Subject: Two-legged robots for our order-picking halls

Hello,

We run picking halls for several retailers, with our own machines and our own technicians. The halls were built for people, so we want a full-size two-legged humanoid robot that works at the same shelves, with the same totes and hand tools. We need 100 a year, at about 70,000 euros each. Every hour of repair is ours to pay for, and so is every spare on the shelf.

It should hold 7.5 kg in one hand at full stretch, and carry a 15 kg tote in both. It must grip things between 0.9 m and 1.7 m above the floor, 250 mm clear of its chest, without crouching. Our motion software is written for 42 driven axes. Please stay under 1.95 m tall, 600 mm wide with the arms hanging, and 70 kg.

One charge has to last 5 hours at an average draw of 270 W. Our chargers and test benches are for 54 V packs. The robot should charge where it stands, within 4 hours.

The halls are dry, 5 to 35 °C, and full of cardboard dust. People walk around the robot, so it must see all round, and see the floor 2 m ahead. Someone behind it must be able to cut the drives with one push, while the computers stay on. For service we hang machines from a gantry by two M8 eye bolts to DIN 580.

We understand that you have your own machining, sheet metal and assembly, and the usual suppliers for castings, forgings, extrusions, plastics, printing, gears, motors, circuit boards, cable sets and surface treatment.

Please tell us plainly where a target can't be met.

Regards,
Head of hall equipment

---

**1. What the hall asks of the joints**

I plan with a body of 79 kg, my sum of the links, and a 15 kg tote: 94 kg.

- Shoulder: 7.5 kg at the grip, 652 mm from the axis, is 7.5 × 9.81 × 0.652 = 48 N m before the arm's own weight.
- Knee: on one leg, 200 mm ahead of the load line, 94 × 9.81 × 0.2 = 184 N m.
- Ankle: all the weight on the toes, 160 mm ahead, 94 × 9.81 × 0.16 = 148 N m.
- Hip roll: on one leg, the trunk and load (56 kg) hang 108 mm to the side and the other leg (19 kg) 216 mm. That is about 100 N m.

**2. A body of 1,740 mm with 42 axes**

The height limit would allow 1,950 mm, but the same proportions would then have (1.95/1.74)³ = 1.4 times the volume, and mass is the tightest target. At 1,740 mm the shoulders are at 1,392 mm, which already serves both shelf heights.

The axes are six a leg, seven an arm, six a hand, two in the waist and two in the neck.

**3. Three drive sizes for 24 joints**

One size everywhere would be simplest to stock. But it would have to be the knee's, whose motor, gear set and output bearing weigh 2.6 kg: 24 of them make 63 kg. A special drive for each joint would fill the customer's shelf with spares. Three sizes of one layout bring the 63 kg down to 31.

| Size | Used at | Diameter × length, mm | Motor × ratio | Rated / peak, N m |
|---|---|---|---|---|
| Large, 4 | hip pitch, knee | 124 × 94 | 4.3 × 32 | 126 / 353 |
| Medium, 8 | hip roll and yaw, waist, shoulder pitch | 98 × 81 | 1.8 × 60 | 95 / 206 |
| Small, 12 | ankles, rest of the arm to the forearm | 72 × 64 | 0.65 × 100 | 55 / 119 |

Each has a frameless motor, a bought gear set, one crossed roller bearing at the output and a hollow shaft. Hardened dowels carry the output torque. Lip seals keep the gears' grease from the encoders.

The medium bearing holds 669 N m of tilt, 1.6 times the 409 N m that the hip pitch and roll drives (353 and 206, square to each other) can put through the hip yaw joint with the leg facing ahead. Past about 40° of yaw, a load that brings both to their limits can exceed 669, so the limits must fall there. The small one holds 174 N m, less than the shoulder pitch drive's 206. So the shoulder roll gets a second bearing behind its drive. The arm twist has none: a pull at the hanging arm's grip with both shoulder drives at their limits tilts its bearing with about 195 N m. Those limits must come down together.

**4. Hips close together**

The order is roll, yaw, pitch. With pitch first, two large drives end to end would take 189 mm between the legs, and roll and yaw would hang outside them. Every 10 mm that a hip moves outward adds about 9 N m to the hip roll. With roll behind the pelvis and yaw upright above the thigh, the hips stand 216 mm apart.

**5. The knee drive sits high in the thigh**

A drive on the knee axis needs no linkage, but swings 390 mm below the hip. I put it at 140 mm, where its own mass has an eighth of the swing inertia. Two equal cranks of 45 mm and a link turn the shin one to one.

The price is force. With the knee at its straight end the crank is 15° from dead centre, and peak torque gives 353 / (0.045 × sin 15°) = 30 kN.

- The link is 42CrMo4 steel. I estimate that it buckles at 88 kN. In aluminium, a third as stiff, the same shape would buckle at about 30 kN, with no margin left.
- The drive's bearing is rated 24 kN, so a bridge gives the crank a second bearing outside the link. By the distances, about a third of the force is left for the drive.

**6. Two calf drives share the ankle**

One small drive on the pitch axis would give 119 N m, short of 148. Two in the calf work the heel through rods, together for pitch and against each other for roll. With cranks of 55 mm and a heel lever of 44 mm, pitch gets 2 × 119 × 44/55 = 190 N m with the foot square to the shin. With the toes fully down that falls to about 120, but under an upright shin their tips are then only 80 mm ahead of the ankle and ask 74.

**7. Arms and hands**

At the wrist the load hangs 120 mm away: 8.8 N m. Two 500 N linear actuators beside the forearm rib give 10 N m rated on either axis with the hand straight, and about a third less at the ends of wrist roll: under 7, too little for a long hold. Stronger actuators or a longer lever are needed, sized with the hand's own weight. Five small screw actuators and a geared servo move each hand. A finger's actuator pushes 130 N on a 5 mm lever, which is only about 9 N at a fingertip. Heavy things must hang in hooked fingers, whose screws lock themselves.

**8. Frames from stock, few moulds**

At 100 a year and this price, casting or forging dies for dozens of different frames have too few pieces to carry them. Limb frames are milled from 7075-T6, most of the torso's from 6061-T6. Many pieces are symmetrical and serve both sides.

Chest, back, thigh and shin shells and the shoes are moulded in PC-ABS, with draft from their seams. The smaller covers are printed in PA12 and need no tool. Visor and crown are moulded in tinted polycarbonate, through which the lidar looks.

**9. Battery, air and sight**

The pack is 54 V × 25 Ah = 1,350 Wh. It stands in a cage of bolted plates in the torso. Two fans draw air up through a duct over both computers. The lidar sits under visor and crown. A waist camera, its lens about 1,030 mm up, looks 25° down, so its axis meets the floor 2.2 m ahead.

**10. One cable chain per limb**

Supply and CAN run from driver to driver. Where a drive sits on its joint's axis they pass through its hollow shaft, lined with nylon: 16 mm clear in the large and medium drives, 8 mm in the small. At knee and wrist they run outside. Outside looms would have to follow an arm twist of ±150°. Every lead unplugs at one end at least, and the chain is fused again where its wire gets thinner.

**Making**

- Turned 7075: drive housings, caps, shields, rotor cups, flanges, forearm sleeves.
- Milled: frames, brackets, cranks, yokes, finger parts.
- Laser-cut: torso panels, lidar plate, finger links, rubber soles and pads.
- Steel: knee link, pins, crosses, ankle rods.
- Bought: motors, gear sets, bearings, seals, actuators, battery, computers, sensors.

**Assembly**

1. Build the drives on the bench and pick each bearing's shim.
2. Pelvis frame, waist drives and yoke, then cage, battery, deck, boards and computers.
3. Legs from the hip down, plugging the hip yaw drive before its cover shuts. Pin crank and link together on the bench; the knee pin goes in from outside.
4. Shoulder pitch drives, then head, then torso shells.
5. Arms, whose roll drives are shut once plugged.

**Check against the brief**

- 42 axes: met, 24 + 4 wrist + 2 neck + 12 hand.
- Height and width: met, 1,740 and 532 mm.
- Mass 70 kg: missed, about 79 kg by estimate. The battery and the drives' motors, gear sets and bearings alone take about 40. I see no cheap way to take 9 kg out, and the changes below add at least 4 more. What in your halls sets the 70 kg?
- Grip heights: met, 300 mm clear of the chest at 0.9 m and about 450 at 1.7 m.
- 7.5 kg at full stretch: missed for long holds, to be tested for short ones. Held out sideways, the load asks 48 N m and the arm itself about 18 (6 kg at 0.3 m), together 66 N m of a drive rated 55 with a peak of 119. The shoulder roll needs the medium drive, rated 95 N m; the two add about 2 kg. It is 17 mm longer, so yoke, fork and shells must grow round it, and its limit stays at 119 N m or less to spare the arm twist's bearing, which holds 174. The fingers' hold is unproven. A hooked hand must first hold 7.5 kg on the bench, even without power.
- 15 kg tote: to be tested. Hip roll passes its rated 95 N m on each step, at half its peak. Knee and ankle also pass their rated 126 and 88 N m, so the motors' mean heat must be worked out first.
- Hand tools: not shown. Which are they? If a trigger needs over 9 N, the finger actuators must grow.
- 5 hours at 270 W: missed. 1,350 / 270 = 5.0 h with no reserve, so only a new pack lasts that long. It must grow until aged cells still give 1,350 Wh at 5 °C: by a quarter if age and cold leave 80%, which adds about 2.1 kg and 38 minutes' charging. The cage has no room for a quarter more than the pack's 116 mm of depth, so cage and torso must reach about 30 mm further back.
- 54 V: met, 15 cells × 3.6 V. Do your chargers end at its full 63 V?
- Charging in 4 hours: missed with the larger pack; 25 Ah at 10 A is 2.5 h, or 3.1 h with the larger pack, plus the final taper. But the port's fuse, rated 10 A, should carry only about 7.5 for hours: 4.2 h with the larger pack. Fuse, socket and lead must be rated higher, and the whole charge then timed.
- Floor 2 m ahead: met with free hands; a tote before the waist can hide it, so the head camera's view over it must be worked out. Sight all round through the tinted window: to be tested.
- Dust and temperature: dust missed, temperature to be tested. The drives' gears are sealed, but their covers are open at the plugs, and the fans have no filters. The openings need rubber lips and the air inlets filters; cooling is then tested with these clogged. How the lips close round the plugs, and how large the filters must be for such small fans, is still to be worked out.
- Stop from behind: missed. One push on a button in the back of the collar cuts the drives and leaves the computers on, but no leg joint has a brake, so a standing robot collapses when it is pressed. The button must first make it kneel, and a safety timer then cut the drives whatever the computers do. Power-off brakes at hip pitch and knee must keep it up on its knees; they add weight. If it fails to kneel they can't balance it, and it may fall on someone, so until that is solved it must work behind a fence, not among people as you ask.
- Gantry: met, two M8 sockets 234 mm apart, 0.39 kN each; DIN 580 allows an M8 eye bolt 1.4 kN in a straight pull.
- Price: not costed; quotes and machining hours must come before release. Shared drives, frames from stock, few moulds and bought gear sets serve it.
- Repairs: three drive sizes and plugged leads help. Changing the battery is slow, since torso shells, duct and front panel come off first: the deeper cage needs a hatch for it.

**Still open**

- The model that follows has none of these changes yet.
- Release waits for the stop, brakes, dust protection, shoulder drives, shoulder and hip limits, wrist actuators, larger pack and its hatch, charge port and your answers on weight, hand tools and chargers, with section 1's loads then redone.
- It also waits for the hand test, the costing and every other test or calculation named above.

design.py (build123d, millimetres) builds the pieces and their assembly, and ends with product, the parts list, where each made piece names the folder of its shop programs. Its other words: bodies: what moves as one, the first standing still; joins: how the copies of a body hold; joints: a tree, each at 0 in the pose drawn; flexible: thin and springy; loops: pins that close a linkage; couples: gears, screws, belts and cables; order: each copy with the way it comes from, and how far; show: about six seconds of the product at work; yearly: how many are made in a year; spec: the ratings, loads, sizes and flows of such a product; drives: what moves each axis; tools: tool points with their payload; balances: it walks, flies, swims or balances; harnesses: wires and cables with their ends, holds and runs, cut to length. Part 1 of 5:

FILE: design.py
"""Full-size humanoid robot with 42 driven axes. +x is its left, -y its front."""
import functools
import math
from bisect import bisect
from collections import defaultdict
from itertools import accumulate
from types import SimpleNamespace

from build123d import *


# ---------------------------------------------------------------- skeleton, standing straight
HEIGHT = 1740
HIP_X = 108
ANKLE_Z, KNEE_Z, HIP_Z, HIP_ROLL_Z = 70, 470, 860, 975
WAIST_ROLL_Z, WAIST_Z = 1012, 1090
SHOULDER_X, SHOULDER_Z = 188, 1392
ARM_X = 218
ARM_TWIST_Z, ELBOW_Z, FOREARM_Z, WRIST_Z = 1283, 1150, 1104, 860
NECK_Y, NECK_Z = 5, 1535
THIGH, SHIN = HIP_Z - KNEE_Z, KNEE_Z - ANKLE_Z

STANCE = {"hip yaw": (-12, 2), "hip pitch": (14, 18), "shoulder pitch": (-2, 2), "shoulder roll": (7, 5), "arm twist": (0, -10), "elbow": (14, 19)}
LEFT_KNEE, HEAD_TURN, FINGER_CURL, THUMB_SWING, THUMB_CURL = 40, 26, 82, 20, 18

# ---------------------------------------------------------------- sketches and features
X, Y, Z = Vector(1, 0, 0), Vector(0, 1, 0), Vector(0, 0, 1)
TOP, SIDE, FRONT = Plane.XY, Plane.YZ, Plane.XZ  # depths on them run up, to the left and forward
CLEAR = {2: 2.2, 2.5: 2.7, 3: 3.4, 4: 4.5, 5: 5.5, 6: 6.6}
COUNTERBORE = {2: 4.4, 2.5: 5.1, 3: 6.2, 4: 7.8, 5: 9.2, 6: 10.6}
PITCH = {2: 0.4, 2.5: 0.45, 3: 0.5, 4: 0.7, 5: 0.8, 6: 1, 8: 1.25}
SLIP, GLUE, TIGHT, SNUG = 0.05, 0.05, 0.04, 0.02
PILOT_HOLE = 2.3  # for a 2.9 screw in plastic


def polar(r, angle, u=0, v=0):
    return u + r * math.cos(math.radians(angle)), v + r * math.sin(math.radians(angle))


def circle_of(d, count, start=0):
    return [polar(d / 2, start + 360 * k / count) for k in range(count)]


def both(*points):
    """The points, then their mirror images across u = 0 in reverse order."""
    return [*points, *((-p[0], *p[1:]) for p in reversed(points))]


def outline(*corners, bevelled=False):
    """A face through corners (u, v) or (u, v, radius); bevelled, the third number is a chamfer."""
    ends, edges = [], []
    for k, corner in enumerate(corners):
        p = Vector(*corner[:2])
        a, b = ((Vector(*corners[i % len(corners)][:2]) - p).normalized() for i in (k - 1, k + 1))
        r, half = corner[2] if len(corner) > 2 else 0, math.radians(a.get_angle(b)) / 2
        back = r if bevelled else r / math.tan(half)
        ends.append((p + a * back, p + b * back))
        if r:
            edges.append(Edge.make_line(*ends[-1]) if bevelled else Edge.make_three_point_arc(ends[-1][0], p + (a + b).normalized() * (r / math.sin(half) - r), ends[-1][1]))
    return Face(Wire(edges + [Edge.make_line(ends[k - 1][1], ends[k][0]) for k in range(len(ends))]))


def wrap(*circles):
    """A face wrapped anticlockwise round circles (u, v, radius); a negative radius is a hollow."""
    lines = []
    for (u, v, r), (u2, v2, r2) in zip(circles, circles[1:] + circles[:1]):
        out = math.degrees(math.atan2(v2 - v, u2 - u) - math.acos((r - r2) / math.hypot(u2 - u, v2 - v)))
        lines.append((polar(r, out, u, v), polar(r2, out, u2, v2), out))
    edges = [Edge.make_line(a, b) for a, b, _ in lines]
    for k, (u, v, r) in enumerate(circles):
        sweep = (lines[k][2] - lines[k - 1][2]) % math.copysign(360, r)
        if r and 0.01 < abs(sweep) < 359.99:
            edges.append(Edge.make_three_point_arc(lines[k - 1][1], polar(r, lines[k - 1][2] + sweep / 2, u, v), lines[k][0]))
    return Face(Wire(edges))


def disc(d, u=0, v=0):
    return Face(Wire.make_circle(d / 2, Plane((u, v, 0))))


def oblong(u0, u1, v0, v1, r=0):
    return outline((u0, v0, r), (u1, v0, r), (u1, v1, r), (u0, v1, r))


def slot(a, b, width):
    return wrap((*a, width / 2), (*b, width / 2))


def prism(on, face, a, b):
    return Solid.extrude(on.offset(a) * face, on.z_dir * (b - a))


def pad(on, face, a, b, mode=Mode.ADD):
    """Extrudes a sketch, or several, from depth a to depth b."""
    extrude([on.offset(a) * f for f in (face if isinstance(face, list) else [face])], amount=b - a, dir=on.z_dir, mode=mode)


def pocket(on, face, a, b):
    pad(on, face, a, b, Mode.SUBTRACT)


def holes(on, points, d, a, b):
    pocket(on, [disc(d, *p) for p in points], a, b)


def screw_holes(on, points, d, top, seat, bottom):
    """Clearance holes, counterbored from top down to seat."""
    holes(on, points, CLEAR[d], top, bottom)
    if seat != top:
        holes(on, points, COUNTERBORE[d], top, seat)


def turned(*profile, on=TOP, mode=Mode.ADD):
    """Revolves corners (diameter, height) or (diameter, height, chamfer)."""
    section = outline(*((c[0] / 2, *c[1:]) for c in profile), bevelled=True)
    revolve(on * (FRONT * section), Axis(on.origin, on.z_dir), mode=mode)


def sleeve(outer, bore, a, b):
    with BuildPart() as part:
        turned((bore, a), (outer, a), (outer, b), (bore, b))
    return part.part


def other_hand(piece):
    with BuildPart() as part:
        mirror(piece, SIDE)
    return part.part


# ---------------------------------------------------------------- standard parts
# Every screw and stud in metal is set with medium threadlocker, which is listed as no join
def socket_screw(d, length, head, key, top):
    with BuildPart() as part:
        turned((0, -length), (d, -length, d / 10), (d, 0), *head, (0, top))
        pocket(TOP, outline(*circle_of(key / math.cos(math.pi / 6), 6)), top * 0.45, top)
    return part.part


def cap_screw(d, length):  # ISO 4762
    head, key = {2: (3.8, 1.5), 2.5: (4.5, 2), 3: (5.5, 2.5), 4: (7, 3), 5: (8.5, 4), 6: (10, 5)}[d]
    return socket_screw(d, length, [(head, 0), (head, d, d / 10)], key, d)


def button_screw(d, length):  # ISO 7380
    return socket_screw(d, length, [(1.9 * d, 0), (1.9 * d, 0.1 * d), (1.5 * d, 0.38 * d), (0.9 * d, 0.55 * d)], {3: 2, 4: 2.5, 5: 3, 6: 4}[d], 0.55 * d)


def tapping_screw(d, length):  # ISO 7049
    with BuildPart() as part:
        turned((0, -length), (0.6, -length), (d, 2.3 - length), (d, 0), (5.5, 0), (5.5, 1.4), (3.6, 2.4), (0, 2.4))
        pocket(TOP, [oblong(-1.4, 1.4, -0.35, 0.35), oblong(-0.35, 0.35, -1.4, 1.4)], 1, 2.4)
    return part.part


def set_screw(d, length):  # ISO 4026
    with BuildPart() as part:
        turned((0, -length), (d, -length, 0.12 * d), (d, 0), (0, 0))
        pocket(TOP, outline(*circle_of(d / 2 / math.cos(math.pi / 6), 6)), -d, 0)
    return part.part


def dowel(d, length):  # ISO 2338, or hardened ISO 8734
    with BuildPart() as part:
        turned((0, 0), (d, 0, d / 10), (d, length, d / 10), (0, length))
    return part.part


def flanged_bush(bore, length):  # ISO 3547, flange under z = 0; sold oversize and drawn as pressed in
    with BuildPart() as part:
        turned((bore, -1), (bore + 7, -1), (bore + 7, 0), (bore + 2, 0), (bore + 2, length - 1), (bore, length - 1))
    return part.part


def wave_washer(outside, bore, height):
    """Three waves in strip of 0.3, standing on z = 0."""
    rims = [Edge.make_spline([Vector(*polar(d / 2, a), (height - 0.3) / 2 * (1 + math.cos(math.radians(3 * a)))) for a in range(0, 360, 15)], periodic=True, parameters=list(range(25))) for d in (outside, bore)]
    with BuildPart() as part:
        extrude(Face.make_surface_from_curves(*rims), amount=0.3, dir=Z)
    return part.part


# ---------------------------------------------------------------- the skin
# Rows run upward: z, x0, x1, y0, y1, fullness (2 an ellipse, 6 nearly square), bevel of the front flanks.
# x counts from the limb's own axis.
WALL = 2.5
DRAFT = math.tan(math.radians(2))
HEAD = [(1500, -34, 34, -78, 40, 2.6, 0), (1522, -55, 55, -90, 59, 2.5, 0), (1555, -70, 70, -98, 76, 2.4, 0), (1600, -81, 81, -103, 96, 2.3, 0), (1652, -85, 85, -102, 106, 2.3, 0)]
COLLAR = [(1420, -124, 124, -92, 100, 3.4, 0), (1445, -118, 118, -66, 86, 3, 0), (1465, -98, 98, -53, 74, 2.3, 0), (1481, -68, 68, -48, 63, 2, 0), (1497, -52, 52, -46, 56, 2, 0)]
TORSO = [(1005, -106, 106, -103, 88, 5, 0.66), (1070, -120, 120, -116, 100, 5, 0.66), (1125, -119, 119, -120, 104, 5, 0.66), (1200, -128, 128, -124, 112, 5, 0.68),
         (1290, -144, 144, -127, 120, 5, 0.67), (1360, -149, 149, -118, 119, 5, 0.6), (1410, -149, 149, -99, 108, 5, 0.52), (1446, -148, 148, -68, 86, 5, 0.45), (1468, -142, 142, -18, 44, 5, 0.4)]
THIGH_SKIN = [(425, -55, 55, -48, 48, 6, 0), (510, -59, 58, -62, 55, 5, 0), (600, -69, 62, -73, 68, 4.2, 0), (700, -78, 66, -83, 81, 4, 0), (780, -80, 68, -86, 85, 4, 0),
              (860, -74, 67, -76, 80, 4.2, 0), (900, -66, 64, -64, 56, 4.4, 0), (923, -58, 57, -48, 4, 4.6, 0)]
SHIN_SKIN = [(57, -33, 33, -17, 33, 6, 0), (90, -33, 33, -24, 40, 5, 0.4), (150, -35, 35, -31, 47, 4.4, 0.5), (240, -45, 45, -45, 61, 4.4, 0.52), (295, -49, 49, -54, 70, 5, 0.5),
             (380, -49, 49, -55, 71, 5, 0.5), (405, -49, 49, -55, 71, 4.2, 0.52), (435, -47, 47, -64, 80, 3.6, 0.45), (470, -46, 46, -63, 79, 3.6, 0.4)]
CALF = [(254, -48, 48, -34, 61, 10, 0), (285, -49, 49, -42, 65, 16, 0), (350, -49, 49, -42, 65, 16, 0), (440, -49, 49, -42, 64, 16, 0)]
ARM_SKIN = [(1122, -36, 47, -32, 34, 4.4, 0), (1160, -38, 48, -38, 40, 3.8, 0), (1220, -42, 48, -44, 45, 3, 0), (1283, -48, 47, -50, 50, 3, 0), (1340, -60, 47, -55, 54, 3.2, 0),
            (1392, -74, 44, -56, 55, 3.4, 0), (1425, -75, 32, -50, 50, 3.4, 0), (1444, -73, 2, -40, 40, 3.4, 0), (1457, -71, -42, -24, 24, 3.4, 0)]
FOREARM_SKIN = [(874, -18, 24, -18, 18, 2.6, 0), (895, -27, 32, -30, 30, 2.6, 0), (950, -36, 40, -39, 39, 2.4, 0), (1030, -44, 44, -44, 44, 2.1, 0), (1102, -44, 44, -44, 44, 2, 0)]
# The shoe's rows run forward, and give its height in place of y1.
SHOE = [(-80, -26, 26, 0, 72, 3, 0), (-71, -37, 37, 0, 78, 3.4, 0), (-55, -43, 43, 0, 80, 3.4, 0), (-10, -44, 44, 0, 72, 3, 0), (45, -46, 46, 0, 57, 2.5, 0),
        (90, -47, 47, 0, 39, 2.7, 0), (128, -41, 41, 0, 30, 2.8, 0), (150, -29, 29, 0, 24, 2.8, 0), (158, -14, 14, 0, 17, 2.6, 0)]
TORSO_SEAM, THIGH_SEAM, SHIN_SEAM, SOLE = 14, -30, 8, 5


def outline_at(z, x0, x1, y0, y1, full, bevel):
    """One section of the skin."""
    points = []
    for k in range(32):
        u, v = math.sin(math.tau * (k + 0.5) / 32), math.cos(math.tau * (k + 0.5) / 32)
        flank = bevel * (abs(u) - v) if abs(u) > v else 0
        r = ((abs(u) ** full + abs(v) ** full) ** (16 / full) + flank ** 16) ** (-1 / 16)
        points.append(Vector((x0 + x1 + (x1 - x0) * r * u) / 2, (y0 + y1 + (y1 - y0) * r * v) / 2, z))
    return Wire([Edge.make_spline(points, periodic=True, parameters=list(range(33)))])


def even(rows):
    """Rows at even steps, on curves that pass through the given ones and never overshoot them."""
    steps = [math.hypot(b[0] - a[0], max(abs(v - u) for u, v in zip(a[1:5], b[1:5]))) for a, b in zip(rows, rows[1:])]
    rates = [[(v - u) / h for u, v in zip(a, b)] for a, b, h in zip(rows, rows[1:], steps)]
    slopes = [rates[0], *([2 * p * q / (p + q) if p * q > 0 else 0 for p, q in zip(a, b)] for a, b in zip(rates, rates[1:])), rates[-1]]
    out, count = [], max(round(sum(steps) / 20), 14)
    for i in range(count):
        s, k = i * sum(steps) / (count - 1), 0
        while k < len(steps) - 1 and s > steps[k]:
            s, k = s - steps[k], k + 1
        t, h = s / steps[k], steps[k]
        out.append([(1 + 2 * t) * (1 - t) ** 2 * a + t * (1 - t) ** 2 * h * p + t * t * (3 - 2 * t) * b + t * t * (t - 1) * h * q for a, b, p, q in zip(rows[k], rows[k + 1], slopes[k], slopes[k + 1])])
    return out


def domed(rows, top, sides=1.0):
    """The rows, closed by a dome up to top. sides: how far the width draws in with the depth."""
    z, x0, x1, y0, y1, *form = rows[-1]
    x, y = (x0 + x1) / 2, (y0 + y1) / 2
    return rows + [(z + (top - z) * math.sqrt(1 - f * f), x + (x0 - x) * f ** sides, x + (x1 - x) * f ** sides, y + (y0 - y) * f, y + (y1 - y) * f, *form) for f in (0.96, 0.87, 0.72, 0.52, 0.3, 0.1)]


def inset(rows, wall, shut):
    """The rows of the room behind a wall. It runs past both ends, but for those that are shut (0, -1)."""
    out = []
    for k, r in enumerate(rows):
        a, b = rows[max(k - 1, 0)], rows[min(k + 1, len(rows) - 1)]
        lean = [(b[i] - a[i]) / (b[0] - a[0]) * (1 if i % 2 else -1) for i in range(1, 5)]
        steep = max(lean, key=abs)
        drop = wall * steep / math.hypot(1, steep)
        out.append([r[0] - drop, *(r[i] + (wall * math.hypot(1, m) - drop * m) * (1 if i % 2 else -1) for i, m in enumerate(lean, 1)), *r[5:]])
    for k, way in ((0, -1), (-1, 1)):
        out[k][0] = rows[k][0] + way * (-wall if k in shut else 0.5)
    return out


def skin(rows, wall=0, shut=(), on=Plane.XY):
    """A smooth solid through the rows; with a wall, the room inside it."""
    return Solid.make_loft([on * outline_at(*r) for r in even(inset(rows, wall, shut) if wall else rows)])


def half_outline_at(z, w0, w1, mid, crest, full, bevel, pull, slope):
    """Half a section: w0 to w1 wide at the seam mid, and drafted toward its crest along the pull, "x" or "y"."""
    half, deep, fine = (w1 - w0) / 2, crest - mid, []
    power = full * max(abs(deep) / half, 1) if pull == "x" else full
    for k in range(401):
        c, s = math.cos(k * math.pi / 400), math.sin(k % 400 * math.pi / 400)
        u, v = math.copysign(abs(c) ** (2 / full), c), s ** (2 / power)
        r = (1 + (bevel * (abs(u) + v)) ** 16 - bevel ** 16) ** (-1 / 16)
        w, d = (w0 + w1) / 2 + (half - DRAFT * abs(deep) * v) * u * r, mid + deep * v * r
        fine.append(Vector(*((d, w) if pull == "x" else (w, d)), z - slope * abs(d - mid)))
    run = [0, *accumulate((b - a).length for a, b in zip(fine, fine[1:]))]
    spots = [(bisect(run, s := run[-1] * k / 24) - 1, s) for k in range(1, 24)]
    points = [fine[0], *(fine[i] + (fine[i + 1] - fine[i]) * ((s - run[i]) / (run[i + 1] - run[i])) for i, s in spots), fine[-1]]
    ways = [(b - a).normalized() * (run[-1] / 24) for a, b in (fine[:2], fine[-2:])]
    return Wire([Edge.make_spline(points, ways, parameters=list(range(25)), scale=False), Edge.make_line(fine[-1], fine[0])])


def half_skin(rows, pull, mid, side, wall=0, shut=(), slope=DRAFT, on=Plane.XY):
    """The solid on one side of a seam; with a wall, the room inside it, which reaches 1 past the seam. With no slope, both ends lean in."""
    sections = []
    for z, x0, x1, y0, y1, full, bevel in even(inset(rows, wall, shut) if wall else rows):
        across, crests = ((y0, y1), (x0, x1)) if pull == "x" else ((x0, x1), (y0, y1))
        lean = slope if slope is not None else DRAFT * (2 * z - rows[0][0] - rows[-1][0]) / (rows[-1][0] - rows[0][0])
        sections.append(on * half_outline_at(z, *across, mid - side * bool(wall), crests[side > 0], full, bevel * (side < 0), pull, lean))
    return Solid.make_loft(sections)


# ---------------------------------------------------------------- joint drives, three sizes of one layout
# The axis is z. The driven link lies on z = 0, and the drive behind it. Sockets J1 and J3 face +x and +y, J2 faces the hollow shaft.
PILOT, BEARING_TOP, BOARD, LID = 1.5, -3, 1.6, 1.5
PHASE_ANGLES = (250, 270, 290)
LUG, LUG_LENGTH = 5, 10  # four half-round lugs key the ring gear to the housing
NOSE_TOP, BAND_LENGTH = -0.7, 12
SHIM, NIP = 0.3, 0.03  # the shim is picked for each drive, so much thicker than the room measured over its bearing
OUTPUT_SEAL, SHAFT_SEAL, LIP_GRIP = 2, 3, 0.2  # the seals' widths, and how much smaller a lip is than its shaft
TUBE_WALL, LINER_WALL = 0.5, 0.5
MAGNET, MAGNET_GAP, DISC_GAP = 3.5, 3.5, 2  # the gaps count from the board, out of which the sockets' uncut tails stand 2


def drive_size(**sizes):
    """Adds the heights of the stack to a drive's sizes."""
    D = SimpleNamespace(**sizes)
    D.face = -1 - D.plate
    D.gear_top = BEARING_TOP - D.bearing[2]
    D.split = D.gear_top - PILOT
    D.gear_end = D.gear_top - D.gear_length
    D.shield_end = D.gear_end - 2
    D.coil_top = D.shield_end - 1.5
    D.coil_end = D.coil_top - D.coils
    D.stack_top = D.coil_top - (D.coils - D.stack) / 2
    D.stack_end = D.stack_top - D.stack
    D.back = D.coil_end - 2.5
    D.end = D.back - BOARD - D.plug_room - LID
    D.cup_end = D.back + 4
    D.magnet_seat = D.back + MAGNET_GAP + MAGNET
    D.lip = D.bearing[1] - 6
    D.collar = D.band / 2 + 1.5  # the least radius of a link round it
    D.sun = D.ball[0] + 5
    D.sun_top = D.gear_top - 3
    D.journals = (D.gear_end - D.ball[2], D.cup_end + 5.5)
    D.mount_holes = [polar(D.mount_circle / 2, quarter + a) for quarter in range(0, 360, 90) for a in D.mount_angles]
    D.output_holes = [polar(D.output_circle / 2, s * a) for s in (1, -1) for a in D.screw_angles]
    D.lugs = circle_of(D.gear, 4)
    D.dowel_holes = [polar(D.output_circle / 2, a) for a in D.dowel_angles]
    D.cover_holes = circle_of((D.outer + D.stator) / 2, D.cover_count, 135)
    D.phases = [polar((D.stator + D.air) / 4, a) for a in PHASE_ANGLES]
    D.sockets = {"J1": (D.mouth, 0, 0), "J2": (-D.inner_mouth, 0, 0), "J3": (0, -D.mouth, -90)}
    D.mount_seat = -1.2 - D.mount_screw
    D.cover_seat = max(D.end + D.cover_screw, D.back - 10.5)
    return D


# rated: what motor and reducer give without end, N m; peak: the limit set in the driver; speed: degrees a second
SMALL = drive_size(name="Small", outer=72, band=72, nose=58, plate=8, flange=36, bearing=(30, 55, 10), rollers=(41.5, 3.8), gear=60, gear_length=17, ring=54, planets=0, ratio=100, ball=(15, 24, 5), tube=10, seal=14,
                   stator=64, stack=10, coils=16, air=49, rotor=40, rim=1.8, slots=18, plug_room=9.2, mouth=24, inner_mouth=18, peg=4.6, pegs=(0,), notch=12,
                   mount_circle=66, mount_angles=(15, 75), mount_screw=3, mount_length=20, output_circle=22, screw_angles=(60, 140), output_screw=4, dowel=(4, 14), dowel_angles=(100, 180, 260), way=7,
                   cover_count=2, cover_screw=2, rated=55, peak=119, speed=240)
MEDIUM = drive_size(name="Medium", outer=94, band=98, nose=84, plate=10, flange=56, bearing=(50, 80, 13), rollers=(64, 4.9), gear=82, gear_length=17, ring=75, planets=5, ratio=60, ball=(25, 37, 7), tube=18, seal=24,
                    stator=85, stack=17, coils=24, air=63, rotor=51, rim=2.2, slots=18, plug_room=15, mouth=36, inner_mouth=21, peg=6.6, pegs=(-4.2, 4.2), notch=17,
                    mount_circle=92, mount_angles=(15, 45, 75), mount_screw=3, mount_length=20, output_circle=33, screw_angles=(45, 90, 135), output_screw=5, dowel=(5, 16), dowel_angles=(180,), way=10,
                    cover_count=4, cover_screw=2.5, rated=95, peak=206, speed=240)
LARGE = drive_size(name="Large", outer=124, band=124, nose=98, plate=12, flange=70, bearing=(60, 90, 13), rollers=(74.2, 4.9), gear=100, gear_length=19, ring=88, planets=4, ratio=32, ball=(25, 37, 7), tube=18, seal=24,
                   stator=115, stack=25, coils=38, air=87, rotor=72, rim=2.8, slots=24, plug_room=12.2, mouth=46, inner_mouth=21, peg=6.6, pegs=(-6.3, 6.3), notch=21,
                   mount_circle=111, mount_angles=(22.5, 67.5), mount_screw=5, mount_length=20, output_circle=48, screw_angles=(36, 72, 108, 144), output_screw=6, dowel=(5, 16), dowel_angles=(180,), way=13,
                   cover_count=4, cover_screw=2.5, rated=126, peak=353, speed=245)
COVER_SCREW_LENGTH, DOWEL_FOOT, LATCH, TUBE_MOUTH = 16, -8, 8, 0.3
TIE_HOLE, COVER_TIE = 3.5, 25
SPRING_ROOM, SPRING_SQUEEZE = 1.6, 0.3  # for the rotor's wave washer


def drive_housing(D):
    seat, coil_room, bore = D.gear - TIGHT, D.stator - D.rim, D.stator + GLUE
    band = [(D.band, D.split - BAND_LENGTH), (D.outer, D.split - BAND_LENGTH - 2)] if D.band > D.outer else []  # it takes the mounting screws
    with BuildPart() as part:
        turned((seat, D.split, 0.4), (D.band, D.split, 0.4), *band, (D.outer, D.back, 0.3), (bore, D.back, 0.3), (bore, D.stack_top), (coil_room, D.stack_top),
               (coil_room, D.shield_end - 1), (D.gear - 4, D.shield_end - 1), (D.gear - 4, D.shield_end), (seat, D.shield_end))
        holes(TOP, D.lugs, LUG, D.split, D.split - LUG_LENGTH - 0.5)
        holes(TOP, D.mount_holes, D.mount_screw, D.split, D.mount_seat - D.mount_length - 3.3)
        holes(TOP, D.cover_holes, D.cover_screw, D.back, D.cover_seat + COVER_SCREW_LENGTH + 2)
    return part.part


def drive_cap(D):
    """As it comes down on the housing, its lip nips the bearing's outer ring through the shim. The lip's bore holds the output seal."""
    seat, under = D.bearing[1] - SNUG, BEARING_TOP + SHIM - NIP
    with BuildPart() as part:
        turned((D.lip, NOSE_TOP, 0.3), (D.nose - SLIP, NOSE_TOP, 0.6), (D.nose - SLIP, D.face), (D.band, D.face, 0.3), (D.band, D.split, 0.3), (D.gear - TIGHT, D.split, 0.3),
               (D.gear - TIGHT, D.gear_top), (seat, D.gear_top, 0.4), (seat, under), (D.lip, under))
        holes(TOP, D.mount_holes, CLEAR[D.mount_screw], D.face, D.split)
    return part.part


def bearing_shim(D):
    return sleeve(D.bearing[1] - 0.2, D.lip + 0.5, BEARING_TOP, BEARING_TOP + SHIM)


def lip_seal(shaft, bore, top, width):  # without its steel insert
    outside, lip, low = bore + 0.1, shaft - LIP_GRIP, top - width
    with BuildPart() as part:
        turned((outside, top), (outside, low, 0.2), (bore - 1.4, low), (bore - 1.4, top - 0.9), (shaft + 1.9, top - 0.9), (lip + 1, low + 0.3), (lip, low + 0.3), (shaft + 1, top))
    return part.part


def output_seal(D):
    return lip_seal(D.flange, D.lip, NOSE_TOP, OUTPUT_SEAL)


def shaft_seal(D):
    """It sits in the sun's head and runs on the cable tube, and keeps the gears' grease from the encoders."""
    return lip_seal(D.tube, D.seal, 0, SHAFT_SEAL)


def drive_flange(D):
    """It clamps the bearing's inner ring. Hardened dowels pass through it, and take the torque from the carrier to the link."""
    with BuildPart() as part:
        turned((D.tube + SLIP, PILOT, 0.8), (D.flange - SLIP, PILOT, 0.4), (D.flange - SLIP, BEARING_TOP, 0.3), (D.tube + SLIP, BEARING_TOP, 0.3))
        holes(TOP, D.output_holes, CLEAR[D.output_screw], PILOT, BEARING_TOP)
        holes(TOP, D.dowel_holes, D.dowel[0] + 0.02, PILOT, BEARING_TOP)
    return part.part


def drive_shield(D):
    """The front rotor bearing is bonded against its rib; the rear one slides, and a wave washer loads it."""
    seat, (front, rear) = D.ball[1] + SNUG, D.journals
    rib = rear + D.ball[2] + SPRING_ROOM
    with BuildPart() as part:
        turned((seat, D.gear_end, 0.3), (D.gear - 0.1, D.gear_end, 0.3), (D.gear - 0.1, D.shield_end, 0.5), (seat + 4, D.shield_end), (seat + 4, rear, 0.3), (seat, rear, 0.3),
               (seat, rib), (seat - 2.4, rib), (seat - 2.4, front), (seat, front))
    return part.part


def drive_rotor_cup(D):
    top, room, bore, spigot = D.stack_top + 2, D.rotor - 3.5, D.ball[0] - 1 - TIGHT, D.tube + 12 - GLUE  # the spigot centres the encoder's magnet
    with BuildPart() as part:
        turned((room, top + 1.5), (D.rotor + 3, top + 1.5, 0.3), (D.rotor + 3, top), (D.rotor - GLUE, top), (D.rotor - GLUE, D.magnet_seat, 0.5), (spigot, D.magnet_seat),
               (spigot, D.cup_end, 0.3), (bore, D.cup_end, 0.3), (bore, D.cup_end + 5, 0.3), (room, D.cup_end + 5))
    return part.part


def drive_tube(D):
    bore, low = D.tube - 2 * TUBE_WALL, D.back + DISC_GAP
    with BuildPart() as part:
        turned((bore, low, TUBE_MOUTH), (D.tube, low), (D.tube, 0), (bore, 0, TUBE_MOUTH))
    return part.part


def tube_liner(D):
    """It stands out of the tube at both ends, so that the wires touch no metal and no edge of the board, whose hole it all but shuts against dust."""
    outside = D.tube - 2 * TUBE_WALL
    with BuildPart() as part:
        turned((outside - 2 * LINER_WALL, D.back - BOARD, TUBE_MOUTH), (outside - GLUE, D.back - BOARD), (outside - GLUE, PILOT - 0.5), (outside - 2 * LINER_WALL, PILOT - 0.5, TUBE_MOUTH))
    return part.part


def lobed(D, d, gap=0):
    """A circle that goes round the bosses of the cover's screws."""
    with BuildSketch(mode=Mode.PRIVATE) as sketch:
        Circle(d / 2 - gap)
        with Locations(*D.cover_holes):
            Circle(D.cover_screw + 1.2 + gap, mode=Mode.SUBTRACT)
        fillet([v for v in sketch.vertices() if abs(v.Y) > 1 and math.hypot(v.X, v.Y) > d / 2 - gap - 0.01], 3.2)
    return sketch.face()


def drive_cover(D, bore=0):
    """A medium drive stands in the open: its lid clears the plugs' latches, and its one notch is turned to the socket in use. The others lie under shells, and are open over each latch."""
    mouths = [(D.mouth - 1, 0)] if D is MEDIUM else [(D.mouth - LATCH, a) for a in (0, 90)]
    with BuildPart() as part:
        pad(TOP, disc(D.outer), D.end, D.back)
        pocket(TOP, lobed(D, D.stator), D.end + LID, D.back)
        pocket(TOP, lobed(D, D.stator + 3), D.back - BOARD, D.back)  # clamps the board's rim
        pocket(TOP, [Rot(Z=a) * oblong(r, D.outer, -D.notch / 2, D.notch / 2, 3.2) for r, a in mouths], D.end, D.back)
        if D is not MEDIUM:
            pocket(TOP, oblong(-D.inner_mouth - LATCH, 2 + LATCH - D.inner_mouth, -4.5, 4.5, 3.2), D.end, D.back)
        screw_holes(TOP, D.cover_holes, D.cover_screw, D.end, D.cover_seat, D.back)
        if bore:
            holes(TOP, [(0, 0)], bore, D.end, D.back)
            holes(TOP, [(0, COVER_TIE + v) for v in (-5, 5)], 4.5, D.end, D.back)  # for a cable tie
    return part.part


def peg_of(mouth, behind, beside=0):
    """A socket's locating peg, from its mouth (u, v, the way that it faces)."""
    return polar(beside, mouth[2] + 90, *polar(-behind, mouth[2], *mouth[:2]))


def drive_board(D):
    """Its parts side faces the cover."""
    with BuildPart() as part:
        pad(Plane((0, 0, 0), X, -Z), lobed(D, D.stator + 3, 0.2), -BOARD, 0)
        holes(TOP, [(0, 0)], D.tube, 0, BOARD)
        holes(TOP, [(x, -y) for x, y in D.phases], 1.8, 0, BOARD)
        holes(TOP, [peg_of(mouth, D.peg, beside) for mouth in D.sockets.values() for beside in D.pegs], 3, 0, BOARD)
    return part.part


def motor_stator(D):
    outer, inner = D.stator - 2 * D.rim, D.air + 2.6
    with BuildPart() as part:
        turned((D.air, D.stack_top), (inner, D.stack_top), (inner, D.coil_top, 1.2), (outer, D.coil_top, 1.2), (outer, D.stack_top), (D.stator, D.stack_top),
               (D.stator, D.stack_end), (outer, D.stack_end), (outer, D.coil_end, 1.2), (inner, D.coil_end, 1.2), (inner, D.stack_end), (D.air, D.stack_end))
        pocket(TOP, [Rot(Z=360 * (k + 0.5) / D.slots) * oblong(D.air / 2 - 1, D.air / 2 + 1.2, -0.6, 0.6) for k in range(D.slots)], D.stack_end, D.stack_top)
        pad(TOP, [disc(1.6, *p) for p in D.phases], D.back - BOARD - 1, D.coil_end)  # phase leads, soldered into the board
    return part.part


def motor_rotor(D):
    return sleeve(D.air - 1.2, D.rotor, D.stack_end - 2, D.stack_top + 2)


# The bought reducer is drawn as ring, carrier and sun, without its teeth and inner stages
# The small one is cycloidal: its planets are two discs on the sun's eccentrics, which bear on half of the ring's pins at once.
def reducer_ring(D):
    """Its lip backs the bearing's outer ring."""
    with BuildPart() as part:
        turned((D.ring, D.gear_end), (D.gear, D.gear_end), (D.gear, D.gear_top), (D.lip, D.gear_top), (D.lip, D.gear_top - 2), (D.ring, D.gear_top - 2))
        pad(TOP, [disc(LUG - SLIP, *p) for p in D.lugs], D.split - LUG_LENGTH, D.split - 0.2)
    return part.part


def reducer_carrier(D):
    plate, top = D.lip - 1, BEARING_TOP - 0.2  # the spigot ends short, so that the flange clamps the inner ring
    planets = [disc((D.ring - D.sun) / 2 - 0.4, *p) for p in circle_of((D.ring + D.sun) / 2, D.planets)] or [disc(D.ring - 0.4) - disc(D.sun + 0.4)]
    with BuildPart() as part:
        turned((D.tube + GLUE, top), (D.bearing[0] + SNUG / 2, top, 0.4), (D.bearing[0] + SNUG / 2, D.gear_top), (D.flange, D.gear_top), (D.flange, D.gear_top - 0.6),
               (plate, D.gear_top - 0.6), (plate, D.gear_top - 2.5), (D.tube + GLUE, D.gear_top - 2.5))
        pad(TOP, planets, D.gear_end + 0.6, D.gear_top - 2.5)
        holes(TOP, D.output_holes, D.output_screw, BEARING_TOP, D.gear_top - 1.5)
        holes(TOP, D.dowel_holes, D.dowel[0] - SNUG, BEARING_TOP, DOWEL_FOOT)
    return part.part


def reducer_sun(D):  # its end is knurled for the rotor cup, and drawn plain
    d, bore = D.ball[0], D.tube + 1
    with BuildPart() as part:
        turned((bore, D.sun_top - SHAFT_SEAL), (D.seal, D.sun_top - SHAFT_SEAL), (D.seal, D.sun_top, 0.3), (D.sun, D.sun_top), (D.sun, D.gear_end + 0.6), (d + 2.5, D.gear_end + 0.6),
               (d + 2.5, D.gear_end), (d + SNUG / 2, D.gear_end), (d + SNUG / 2, D.cup_end + 5), (d - 1, D.cup_end + 5), (d - 1, D.cup_end, 0.3), (bore, D.cup_end))
    return part.part


def race(bearing, outer):  # without balls and seals
    """One ring of a ball bearing (bore, outside, width)."""
    bore, outside, width = bearing
    shoulder = bore + 0.32 * (outside - bore)
    return sleeve(outside, shoulder + 0.5, 0, width) if outer else sleeve(shoulder, bore, 0, width)


def crossed_roller_ring(D, outer):  # the row of rollers is one ridge on the inner ring, and the bearing's own seals are left out
    (bore, outside, width), (pitch, roller) = D.bearing, D.rollers
    h, mid, edge = 0.707 * roller, width / 2, width / 20
    with BuildPart() as part:
        if outer:
            turned((pitch + 0.5, 0), (outside, 0, edge), (outside, width, edge), (pitch + 0.5, width), (pitch + 0.5, mid + h), (pitch + 0.5 + 2 * h, mid), (pitch + 0.5, mid - h))
        else:
            turned((bore, 0, edge), (pitch - 0.5, 0), (pitch - 0.5, mid - h), (pitch, mid - h), (pitch + 2 * h, mid), (pitch, mid + h), (pitch - 0.5, mid + h), (pitch - 0.5, width), (bore, width, edge))
    return part.part


def rotor_encoder_ring(D):
    return sleeve(D.tube + 20, D.tube + 12, -MAGNET, 0)


def output_code_disc(D):
    """It is read by light, so the rotor's magnet beside it does not disturb it."""
    return sleeve(D.tube + 11, D.tube + GLUE, 0, 1.5)


def rotor_spring(D):
    return wave_washer(D.ball[1] - 0.4, D.ball[1] - 5, SPRING_ROOM + SPRING_SQUEEZE)


def housing_seat(D, on):
    """In a link that carries a drive: the bore for its nose, and its screws."""
    holes(on, [(0, 0)], D.nose, D.face, -1)
    screw_holes(on, D.mount_holes, D.mount_screw, -1, D.mount_seat, D.face)


def output_seat(D, on, thick, seat, reach, tie_at=None):
    """In a link that a drive turns: pilot, screws, dowel, and the cable's way out to reach. Beside the way, a hole at tie_at takes a cable tie, which lies sunk toward the drive."""
    holes(on, [(0, 0)], D.flange, 0, PILOT)
    screw_holes(on, D.output_holes, D.output_screw, thick, seat, 0)
    holes(on, D.dowel_holes, D.dowel[0] + 0.02, 0, thick)
    if reach:
        pocket(on, slot((0, 0), (reach, 0), D.way), 0, thick)
        if D is not SMALL:
            holes(on, [(0, 0)], D.tube - 2, 0, thick)
    if tie_at:
        holes(on, [tie_at], TIE_HOLE, 0, thick)
        pocket(on, slot((tie_at[0], 0), tie_at, 6.6), 0, PILOT)


def station(D, at, out, first, second, way, thick, seat=None, reach=0, tie_at=None):
    """Where a drive stands: its output face and direction, its two side sockets, the cable's way in the driven link, and that link's thickness."""
    at, first, second = Vector(at), Vector(first).normalized(), Vector(second).normalized()
    return SimpleNamespace(D=D, at=at, out=out, first=first, second=second, way=way, seat=seat or thick, thick=thick, tie_at=tie_at,
                           carry=lambda: housing_seat(D, Plane(at, first, out)), turn=lambda: output_seat(D, Plane(at, way, out), thick, seat or thick, reach, tie_at))


# x counts from the limb's own axis
ROLL_Y, HIP_YAW_Z, HIP_FACE, KNEE_FACE, ANKLE_FACE = 60, 937, 47, 25, 37
KNEE_DRIVE_Z, ANKLE_DRIVE_Y, ANKLE_DRIVE_Z = 720, -6, (368, 295)
SHOULDER_FACE, ROLL_X, ROLL_FACE, ELBOW_FACE = 123 - ARM_X, SHOULDER_X - ARM_X, 36, 35
HIP_ROLL = station(MEDIUM, (0, ROLL_Y, HIP_ROLL_Z), -Y, -X, -Z, Z, 20, 6, 40)
HIP_YAW = station(MEDIUM, (0, 0, HIP_YAW_Z), -Z, Y + X, Y - X, Y, 11, 5.5, 45, (31, 9.5))
HIP_PITCH = station(LARGE, (HIP_FACE, 0, HIP_Z), X, Y + Z, Y - Z, -Z, 10, 4, 80)
KNEE = station(LARGE, (KNEE_FACE, 0, KNEE_DRIVE_Z), X, Y + Z, Y - Z, -Z, 30, 4)
UPPER_ANKLE = station(SMALL, (ANKLE_FACE, ANKLE_DRIVE_Y, ANKLE_DRIVE_Z[0]), X, Y + Z, Y - Z, Y, 6.5, 4.3)
LOWER_ANKLE = station(SMALL, (-ANKLE_FACE, ANKLE_DRIVE_Y, ANKLE_DRIVE_Z[1]), -X, Y + Z, Y - Z, Y, 6.5, 4.3)
WAIST_ROLL = station(MEDIUM, (0, ROLL_Y, WAIST_ROLL_Z), -Y, -Z, X, -Z, 20, 6, 12)
WAIST_YAW = station(MEDIUM, (0, 0, WAIST_Z), Z, -Y, X, Y, 10, 5, 70)
SHOULDER_PITCH = station(MEDIUM, (SHOULDER_FACE, 0, SHOULDER_Z), X, Y, -Z, Z, 10, reach=44, tie_at=(31, -9.5))
SHOULDER_ROLL = station(SMALL, (ROLL_X, -ROLL_FACE, SHOULDER_Z), -Y, Z, X, -Z, 8, reach=16)
ARM_TWIST = station(SMALL, (0, 0, ARM_TWIST_Z), Z, Y - X, Y + X, -Y, 12, reach=50)
ELBOW = station(SMALL, (ELBOW_FACE, 0, ELBOW_Z), X, Y - Z, Y + Z, Z, 8, 5, 40, (28, -8))
FOREARM_TWIST = station(SMALL, (0, 0, FOREARM_Z), Z, X + Y, X - Y, Y, 7, reach=30, tie_at=(20.5, -8))


# ---------------------------------------------------------------- pelvis and legs
PELVIS_COVER_SCREWS, GUARD_SCREWS = both((37, 968)), both((46, 946))
HIP_RIM, CRADLE = MEDIUM.band / 2 + 1, MEDIUM.band / 2 + 5  # radii before and behind an upright drive
CRANK, CRANK_REST, LINK_PIN, KNEE_PIN = 45, 20, 15, 20  # knee linkage
KNEE_BUSH, KNEE_EYE = 23, 25  # the bushes' outside, and the radius of the thigh round them
KNEE_SEAT, LINK_SEAT = KNEE_BUSH - SNUG, 26 - SNUG  # for wrapped bushes, ISO 3547, and spherical plain bearings GE 15 C, ISO 12240-1
CRANK_PIN, LEVER = (0, KNEE_DRIVE_Z - CRANK), polar(CRANK, CRANK_REST - 90, 0, KNEE_Z)
CRANK_EYE_X, LEVER_EYE_X = 44, 32  # the middles of the link's two forks
FORK_GAP, INNER_CHEEK, OUTER_CHEEK = 12.1, 12, 11  # the cheeks' outer faces count from that middle
FORK_CUTTER, LEVER_FORK = 100, polar(30.5, 50, *LEVER)  # the lower fork's floor is one wide arc about this point
LINK_LENGTH, LINK_EYE = math.hypot(KNEE_DRIVE_Z - KNEE_Z, CRANK_EYE_X - LEVER_EYE_X), 9
KNEE_CHEEK, THRUST_SEAT, PIN_THREAD, PIN_WASHER = 20, 18.4, (6, 15), 1.5
KNEE_PIN_HEAD = (24, 2)  # across and high; the link passes over it
LINK_PIN_END, KNEE_PIN_END = (Plane((0, 0, z), X, -Z) for z in (-INNER_CHEEK - 0.1, -27.8))
HIP_PLATE_SCREWS, HIP_PLATE_DOWELS, HIP_PLATE_SEAT = both((36, 791), (58, 764), (52, 793)), both((51, 778)), HIP_FACE - 4.5
TIE_POST, HIP_TIE_Y = (26.5, 782.5), 54
CRANK_BUSH, CRANK_STUB, BRIDGE_FACE = (30, 34, 6), 25, 62  # the crank's outer bearing: bore, outside, width
KNEE_BRIDGE_SCREWS, KNEE_BRIDGE_DOWELS = both((16, 808)), both((16, 793))  # in the hip plate
BRIDGE_FOOT_SCREWS, BRIDGE_FOOT_DOWEL = [(-14, 658), (-28, 658), (-14, 626)], (-22, 638)  # in the thigh frame
THIGH_SHELL_SCREWS, THIGH_PANEL_SCREWS, PANEL_POST = both((70, 735), (62, 656)), [(65, 748), (58, 638)], 45
SHIN_SCREWS, SHIN_DOWELS = [(-16, 243), (8, 243), (-4, 231)], [(-4, 250), (7, 209)]
SHIN_COVER_SCREWS, CALF_SCREWS = [(0, 145), (0, 215)], both((6, 259.5))
ANKLE_CRANK, HEEL_BALL, CRANK_BALL_X = 55, (24, 44, ANKLE_Z + 12), 21  # the cranks are long enough to keep the rods off the drives
CRANK_ARM, CRANK_BOSS = (41, 0, 16), (ANKLE_CRANK - 2, 0, 10.5)  # centre and radius; the rod pulls beside the arm and twists it
ROD_LENGTHS, ROD_END, STUD_REACH = (286, 212), 36, 11  # ball to ball; ball to the end of the shank; ball to the stud's seat
ROD_STUD = (8, 21, (6.2, 2.65))  # thread, length, relief groove
ROD_ENGAGED, LOCK_NUT, ROD_FLATS = 12.5, 4, (8, 12, 4)  # the flats: across, length, and distance from the lower stud
ANKLE_PIN_END, PULLER_THREAD = 30.5, (5, 10)
SHOE_SCREWS = both((14, -122), (20, -85))
FOOT_RIB = -116  # where the rib runs out under the toes


def make_pelvis_frame():
    with BuildPart() as part:
        pad(FRONT, wrap((HIP_X, HIP_ROLL_Z, 56), (0, WAIST_ROLL_Z, 53), (-HIP_X, HIP_ROLL_Z, 56), (-40, 898, -30), (40, 898, -30)), -ROLL_Y - 11, -ROLL_Y - 1)
        for x in (HIP_X, -HIP_X):
            housing_seat(MEDIUM, Plane((x, ROLL_Y, HIP_ROLL_Z), X, -Y))
        WAIST_ROLL.carry()
        pocket(FRONT, oblong(-32, 32, 942, 961, 6), -ROLL_Y - 11, -ROLL_Y)
        holes(FRONT, GUARD_SCREWS, 3, -ROLL_Y - 11, -ROLL_Y)
        holes(FRONT, PELVIS_COVER_SCREWS, CLEAR[3], -ROLL_Y - 11, -ROLL_Y)
    return part.part


def yaw_cradle(plate, wall):
    """The plate that carries an upright drive, and the wall that wraps its rear half: a deep section against pitching. Each lies between two heights."""
    pad(TOP, wrap((0, 0, CRADLE), *both((30, ROLL_Y, 0))), min(*plate, *wall), max(*plate, *wall))
    pocket(TOP, [disc(MEDIUM.band + 1.2), oblong(-60, 60, -60, 0)], *wall)


def make_hip_roll_bracket():
    low = HIP_YAW_Z + 1
    with BuildPart() as part:
        yaw_cradle((), (low + 7, 995))
        pad(TOP, wrap((0, 0, HIP_RIM), *both((CRADLE, 0, 0))), low + 7, low + MEDIUM.plate)
        pad(TOP, wrap((0, 0, HIP_RIM), *both((30, ROLL_Y, 0))), low, low + MEDIUM.plate)  # the raised thigh passes this rim
        pad(TOP, oblong(-11, 11, HIP_TIE_Y - 3, HIP_TIE_Y + 3, 2), 995, 1006)  # the cable's way parts it into two lugs for a tie
        HIP_ROLL.turn()
        HIP_YAW.carry()
    return part.part


def make_left_hip_yaw_bracket():
    face = HIP_FACE - 1
    with BuildPart() as part:
        pad(TOP, wrap((0, 0, 37), (face, -37, 0), (face, 37, 0)), HIP_YAW_Z - 11, HIP_YAW_Z)
        pad(SIDE, wrap((0, HIP_Z, 62), *both((49, HIP_Z + 56, -12), (37, HIP_YAW_Z, 0))), face - 12, face)
        HIP_YAW.turn()
        HIP_PITCH.carry()
    return part.part


def make_hip_plate():
    corners = [(*p, 7.5) for p in HIP_PLATE_SCREWS]
    with BuildPart() as part:
        pad(SIDE, wrap((0, HIP_Z, 39), (-52, 793, 8.5), (52, 793, 8.5)), HIP_FACE, HIP_FACE + 10)
        pad(SIDE, [wrap(*corners[:3]), wrap(*corners[3:])], KNEE_FACE - 1, HIP_FACE + 3)
        HIP_PITCH.turn()
        screw_holes(SIDE, HIP_PLATE_SCREWS, 6, HIP_FACE + 10, HIP_PLATE_SEAT, KNEE_FACE - 1)
        holes(SIDE, HIP_PLATE_DOWELS, 8.02, KNEE_FACE - 1, HIP_FACE + 10)
        holes(SIDE, KNEE_BRIDGE_SCREWS, 6, HIP_FACE, HIP_FACE + 10)
        holes(SIDE, KNEE_BRIDGE_DOWELS, 8 - SNUG, HIP_FACE, HIP_FACE + 10)
    return part.part

def make_thigh_frame():
    face = KNEE_FACE - 1
    with BuildPart() as part:
        pad(SIDE, wrap((0, KNEE_Z, KNEE_EYE), *both((71, 535, -60), (48, 616, -11), (58, 638, 6), (70, 735, 7), (52, 792, 9), (36, 793, 8), (17, 792, -10))), -19, face)
        pocket(SIDE, outline(*both((46, 652), (36, 624), (36, 600), (90, 600), (90, 810))), -19, face - 12)
        pocket(SIDE, oblong(-90, 90, 440, 600), 19, face)
        pocket(SIDE, oblong(-90, 90, 497, 524), 14.5, face)  # the lever's screw passes here
        pocket(SIDE, outline(*both((34, 644, 7), (9, 570, 7))), -19, face - 12)
        pad(SIDE, [disc(6, *p) for p in both(TIE_POST)], 3, face - 12)
        KNEE.carry()
        holes(SIDE, [(0, KNEE_Z)], KNEE_SEAT, -19, 19)
        for s in (1, -1):
            holes(SIDE, [(0, KNEE_Z)], 36.2, THRUST_SEAT * s, 19 * s)
        holes(SIDE, HIP_PLATE_SCREWS + both(*BRIDGE_FOOT_SCREWS), 6, face - 12, face)
        holes(SIDE, HIP_PLATE_DOWELS + both(BRIDGE_FOOT_DOWEL), 8 - SNUG, face - 12, face)
        holes(SIDE, THIGH_SHELL_SCREWS, CLEAR[3], face - 12, face)
        holes(SIDE, both(*THIGH_PANEL_SCREWS), 3, face - 12, face)
    return part.part


def make_panel_post():
    with BuildPart() as part:
        pad(TOP, outline(*circle_of(8, 6)), 0, PANEL_POST)
        pad(TOP, disc(3), -8, 0)
        holes(TOP, [(0, 0)], 3, PANEL_POST - 8, PANEL_POST)
    return part.part


def make_knee_crank():
    """Two cheeks on a post; the link swings between them, on either side of it. A stub on the outer cheek runs in the knee bridge."""
    inner, outer = (CRANK_EYE_X + s * FORK_GAP / 2 for s in (-1, 1))
    hub, top, step, post, shoulder = KNEE_FACE + 10, CRANK_EYE_X + OUTER_CHEEK, CRANK_PIN[1] + 12, KNEE_DRIVE_Z + 3, BRIDGE_FACE - CRANK_BUSH[2]
    with BuildPart() as part:
        pad(SIDE, wrap((0, KNEE_DRIVE_Z, 38), (*CRANK_PIN, 15)), KNEE_FACE, top)
        pocket(FRONT, outline((inner, 650), (outer, 650), (outer, post, 4.5), (hub, post, 4.5), (hub, step + 5, 6), (inner, step)), -40, 40)
        for s in (1, -1):
            pocket(FRONT, oblong(hub, outer, step + 10, 770), 8.5 * s, 40 * s)
        turned((0, top), (CRANK_BUSH[0] - 1, top), (CRANK_BUSH[0] - 1, shoulder), (CRANK_STUB - GLUE, shoulder), (CRANK_STUB - GLUE, BRIDGE_FACE), (0, BRIDGE_FACE), on=Plane((0, 0, KNEE_DRIVE_Z), Y, X))
        pocket(SIDE, oblong(-20, 20, 650, CRANK_PIN[1] - 12.5), top - 1.2, top)  # its tip steps down under the thigh's shell
        KNEE.turn()
        holes(SIDE, [CRANK_PIN], LINK_PIN, KNEE_FACE, top)
        holes(SIDE, [CRANK_PIN], 21, KNEE_FACE, CRANK_EYE_X - INNER_CHEEK)
        pocket(SIDE, slot(CRANK_PIN, (0, KNEE_DRIVE_Z), 21), KNEE_FACE, KNEE_FACE + PILOT)
    return part.part


@functools.cache
def make_left_knee_bridge():
    """It spans the crank from hip plate to thigh frame, so that the link pulls between two bearings. Its foot stands in front, clear of the link."""
    axis, (_, seat, width), lap = (0, KNEE_DRIVE_Z), CRANK_BUSH, HIP_FACE + 10
    inner, front, low = ((*p, 7.5) for p in BRIDGE_FOOT_SCREWS)
    foot = (inner, front, (*BRIDGE_FOOT_DOWEL, 7.5), low)
    with BuildPart() as part:
        pad(SIDE, wrap(*((*p, 8) for p in KNEE_BRIDGE_SCREWS), *foot[1:], (4.5, 686, -10), (*axis, 24)), BRIDGE_FACE - width, BRIDGE_FACE)
        pad(SIDE, wrap(*foot), KNEE_FACE - 1, BRIDGE_FACE - width)
        pocket(SIDE, oblong(-50, 50, KNEE_DRIVE_Z + 23, 830), BRIDGE_FACE - width, lap)
        pocket(SIDE, oblong(-50, 50, KNEE_DRIVE_Z + 23, 780), lap, lap + 0.5)  # the head of the link's pin passes here
        pocket(SIDE, oblong(-50, 50, 600, 694), BRIDGE_FACE - 2, BRIDGE_FACE)  # it steps down under the thigh's shell
        pocket(SIDE, oblong(-50, 50, 600, 648), BRIDGE_FACE - 14, BRIDGE_FACE)
        holes(SIDE, [axis], seat - SNUG, BRIDGE_FACE - width, BRIDGE_FACE)
        holes(SIDE, KNEE_BRIDGE_SCREWS, CLEAR[6], lap, BRIDGE_FACE)
        holes(SIDE, KNEE_BRIDGE_SCREWS, 12, lap + 3, BRIDGE_FACE)
        screw_holes(SIDE, BRIDGE_FOOT_SCREWS, 6, BRIDGE_FACE, HIP_PLATE_SEAT, KNEE_FACE - 1)
        holes(SIDE, [*KNEE_BRIDGE_DOWELS, BRIDGE_FOOT_DOWEL], 8.02, KNEE_FACE - 1, BRIDGE_FACE)
    return part.part


def make_knee_link():
    """From its upper eye downward. The ends are thin for the forks, the middle is thick against buckling; the rear edge keeps clear of the ankle crank."""
    with BuildPart() as part:
        pad(SIDE, wrap((0, 0, 18.5), (-31, -30, -20), (-33, 30 - LINK_LENGTH, -20), (0, -LINK_LENGTH, 18.5), (27, 30 - LINK_LENGTH, -20), (31, -30, -20)), -7.5, 7.5)
        for s in (1, -1):
            pocket(SIDE, [oblong(-20, 20, -88, 20), oblong(-20, 20, -LINK_LENGTH - 20, 58 - LINK_LENGTH)], s * LINK_EYE / 2, s * 8)
        holes(SIDE, [(0, 0), (0, -LINK_LENGTH)], LINK_SEAT, -8, 8)
    return part.part


def spherical_bearing(outer):  # GE 15 C, ISO 12240-1; its bore runs along x
    with BuildPart() as part:
        if outer:
            ball_eye(26, LINK_EYE, 22)
        else:
            Sphere(11, rotation=(0, 90, 0))
            pad(SIDE, disc(26), -6, 6, Mode.INTERSECT)
            holes(SIDE, [(0, 0)], LINK_PIN, -6, 6)
    return part.part


def make_link_pin():
    """The middle of its fork is on the origin. A screw and washer in its end keep it there."""
    with BuildPart() as part:
        turned((0, -INNER_CHEEK - 0.1), (LINK_PIN - 0.03, -INNER_CHEEK - 0.1, 0.5), (LINK_PIN - 0.03, OUTER_CHEEK), (20, OUTER_CHEEK), (20, OUTER_CHEEK + 1.5, 0.4), (0, OUTER_CHEEK + 1.5))
        holes(LINK_PIN_END, [(0, 0)], PIN_THREAD[0], -PIN_THREAD[1], 0)
    return part.part


def make_knee_pin():
    """It slides in from outside, and a screw draws its shoulder against the inner shin plate. Its head holds the outer plate, so that the two cannot spread."""
    end, seat = KNEE_PIN_END.origin.Z, LEVER_EYE_X - FORK_GAP / 2 + SLIP
    with BuildPart() as part:
        turned((0, end), (LINK_PIN - 0.03, end, 0.8), (LINK_PIN - 0.03, -KNEE_CHEEK), (KNEE_PIN - 0.03, -KNEE_CHEEK, 0.5),
               (KNEE_PIN - 0.03, seat), (KNEE_PIN_HEAD[0], seat), (KNEE_PIN_HEAD[0], seat + KNEE_PIN_HEAD[1], 0.4), (0, seat + KNEE_PIN_HEAD[1]))
        holes(KNEE_PIN_END, [(0, 0)], PIN_THREAD[0], -PIN_THREAD[1], 0)
    return part.part


def shin_plate(drive, lever):
    """One cheek of the shin, drawn on the +x side: it carries an ankle drive, and the outer one the fork of the knee's lever, whose cheeks run down on to the drive's collar."""
    upper, lower = ((ANKLE_DRIVE_Y, z, SMALL.collar) for z in ANKLE_DRIVE_Z)
    on, top, neck = Plane((ANKLE_FACE, ANKLE_DRIVE_Y, drive.at.Z), Y + Z, X), LEVER_EYE_X + OUTER_CHEEK, (33.5, 401, -13)
    with BuildPart() as part:
        pad(SIDE, wrap((0, KNEE_Z, 20), upper, lower, (-4, 241, 19), (*SHIN_DOWELS[1], 9), (44, 256, -24), lower, (46, 331.5, -24), upper, *([neck, (*LEVER, 15)] if lever else [])), KNEE_CHEEK, 36)
        if lever:
            pocket(SIDE, [oblong(-60, 60, 200, 393), disc(SMALL.outer + 1.5, *upper[:2])], KNEE_CHEEK, 28)
            pocket(SIDE, oblong(-60, 60, 466, 500), LEVER_EYE_X - FORK_GAP / 2, 36)
            pad(SIDE, wrap((*LEVER, 15), (-10, 439, 6), (-16, 406, 6), (11, 406.5, 6)), 36, top)
            holes(SIDE, [LEVER_FORK], FORK_CUTTER, LEVER_EYE_X - FORK_GAP / 2, LEVER_EYE_X + FORK_GAP / 2)
            holes(SIDE, [LEVER], LINK_PIN, KNEE_CHEEK, top)
        else:
            pocket(SIDE, oblong(-60, 60, 200, 406), KNEE_CHEEK, 28)
            pocket(SIDE, outline((-60, 500), (-60, 440), (-22, 440, 8), (-6, 406, 9), (11, 406, 7), (34, 383), (60, 383), (60, 500)), 28, 36)
            holes(SIDE, [(-3, 431), (7, 437)], 4.5, KNEE_CHEEK, 28)  # for a cable tie
            holes(SIDE, [LEVER], 7, KNEE_CHEEK, 28)  # for the driver
        housing_seat(SMALL, on)
        holes(SIDE, [(ANKLE_DRIVE_Y, sum(ANKLE_DRIVE_Z) - drive.at.Z)], 36, 28, 36)
        holes(SIDE, [(0, KNEE_Z)], KNEE_PIN if lever else LINK_PIN, KNEE_CHEEK, 36)
        screw_holes(SIDE, SHIN_SCREWS, 5, 36, 31, 28)
        holes(SIDE, SHIN_DOWELS, 8.02, 28, 36)
    return part.part


def make_shin_beam():
    with BuildPart() as part:
        pad(SIDE, wrap((0, ANKLE_Z, 12), (9, 112, 0), (19, 200, 0), (19, 263, 0), (12, 263, 0), (0, 268, -10), (-25, 258, 0), (-25, 200, 0), (-16, 160, 0), (-16, 125, 0)), -28, 28)
        pocket(FRONT, oblong(-18, 18, 40, 118, 7), -30, 30)
        pocket(FRONT, oblong(-21, 21, 130, 222, 7), -30, 11)
        holes(FRONT, SHIN_COVER_SCREWS, CLEAR[3], 11, 30)
        holes(FRONT, CALF_SCREWS, 3, -19, -10.5)
        holes(SIDE, [(0, ANKLE_Z)], 12, -28, 28)
        for x in (-28, 28):
            holes(SIDE, SHIN_SCREWS, 5, x, x / 2)
            holes(SIDE, SHIN_DOWELS, 8 - SNUG, x, math.copysign(20, x))
    return part.part


def make_ankle_cross():
    with BuildPart() as part:
        pad(TOP, oblong(-16.9, 16.9, -11.9, 11.9, 4), -9, 9)
        holes(FRONT, [(0, 0)], 7.98, -12, 12)
        holes(SIDE, [(0, 0)], 8.98, -17, 17)
    return part.part


def make_ankle_pin():
    with BuildPart() as part:
        turned((0, 8.5), (9.02, 8.5, 0.5), (9.02, 16.9), (9.96, 16.9), (9.96, 28.1), (17, 28.1), (17, ANKLE_PIN_END, 1), (0, ANKLE_PIN_END))
        holes(TOP, [(0, 0)], PULLER_THREAD[0], ANKLE_PIN_END - PULLER_THREAD[1], ANKLE_PIN_END)
    return part.part


def make_foot_plate():
    seat = HEEL_BALL[0] - STUD_REACH
    with BuildPart() as part:
        pad(TOP, outline(*both((35, 68, 16), (36, -95, 60), (22, -135, 16))), 5, 11)
        pad(SIDE, wrap((FOOT_RIB, 11, 0), (FOOT_RIB, 8, 0), (62, 8, 0), (62, 11, 0), (59, 18, -7), (*HEEL_BALL[1:], 10), (-21, ANKLE_Z + 9, 0), (-28, 55, -7), (-47, 27, -7)), -seat, seat)
        pocket(SIDE, [oblong(-13, 13, 44, 100, 7), slot((-16, 27), (32, 27), 17)], -seat, seat)
        holes(FRONT, [(0, ANKLE_Z)], 10, -24, 21)
        holes(SIDE, [HEEL_BALL[1:]], ROD_STUD[0], -seat, seat)
        screw_holes(TOP, SHOE_SCREWS, 3, 5, 8, 11)
    return part.part


def make_ankle_crank():
    boss = CRANK_BALL_X + STUD_REACH - ANKLE_FACE
    with BuildPart() as part:
        for hub, low, high in ((20, 0, 5.5), (CRANK_ARM[2], 5.5, 6.5)):  # the hub's rim steps down under the shin cover
            pad(TOP, wrap((0, 0, hub), CRANK_ARM, CRANK_BOSS, CRANK_ARM), low, high)
        pad(TOP, disc(2 * CRANK_BOSS[2], CRANK_BOSS[0]), boss, 0)
        output_seat(SMALL, TOP, 6.5, UPPER_ANKLE.seat, 0)
        holes(TOP, [(ANKLE_CRANK, 0)], ROD_STUD[0], boss, 6.5)
    return part.part


def ankle_rod(length):
    """From z = 0 at the upper ball downward. The stud at each end is long enough to turn its rod end into line and lock it with a nut, against a spanner on the flats."""
    (d, stud, (root, relief)), (across, long, rise) = ROD_STUD, ROD_FLATS
    a = ROD_ENGAGED - ROD_END - stud
    b = -length - a
    with BuildPart() as part:
        turned((0, a + stud), (d, a + stud, 0.7), (d, a + relief), (root, a + relief), (root, a), (10, a, 0.5), (10, b, 0.5), (root, b), (root, b - relief), (d, b - relief), (d, b - stud, 0.7), (0, b - stud))
        pocket(FRONT, [oblong(s * across / 2, s * across, b + rise, b + rise + long) for s in (1, -1)], -6, 6)
    return part.part


def make_lock_nut():  # ISO 4035
    with BuildPart() as part:
        pad(TOP, outline(*circle_of(15, 6)), 0, LOCK_NUT)
        holes(TOP, [(0, 0)], ROD_STUD[0], 0, LOCK_NUT)
    return part.part
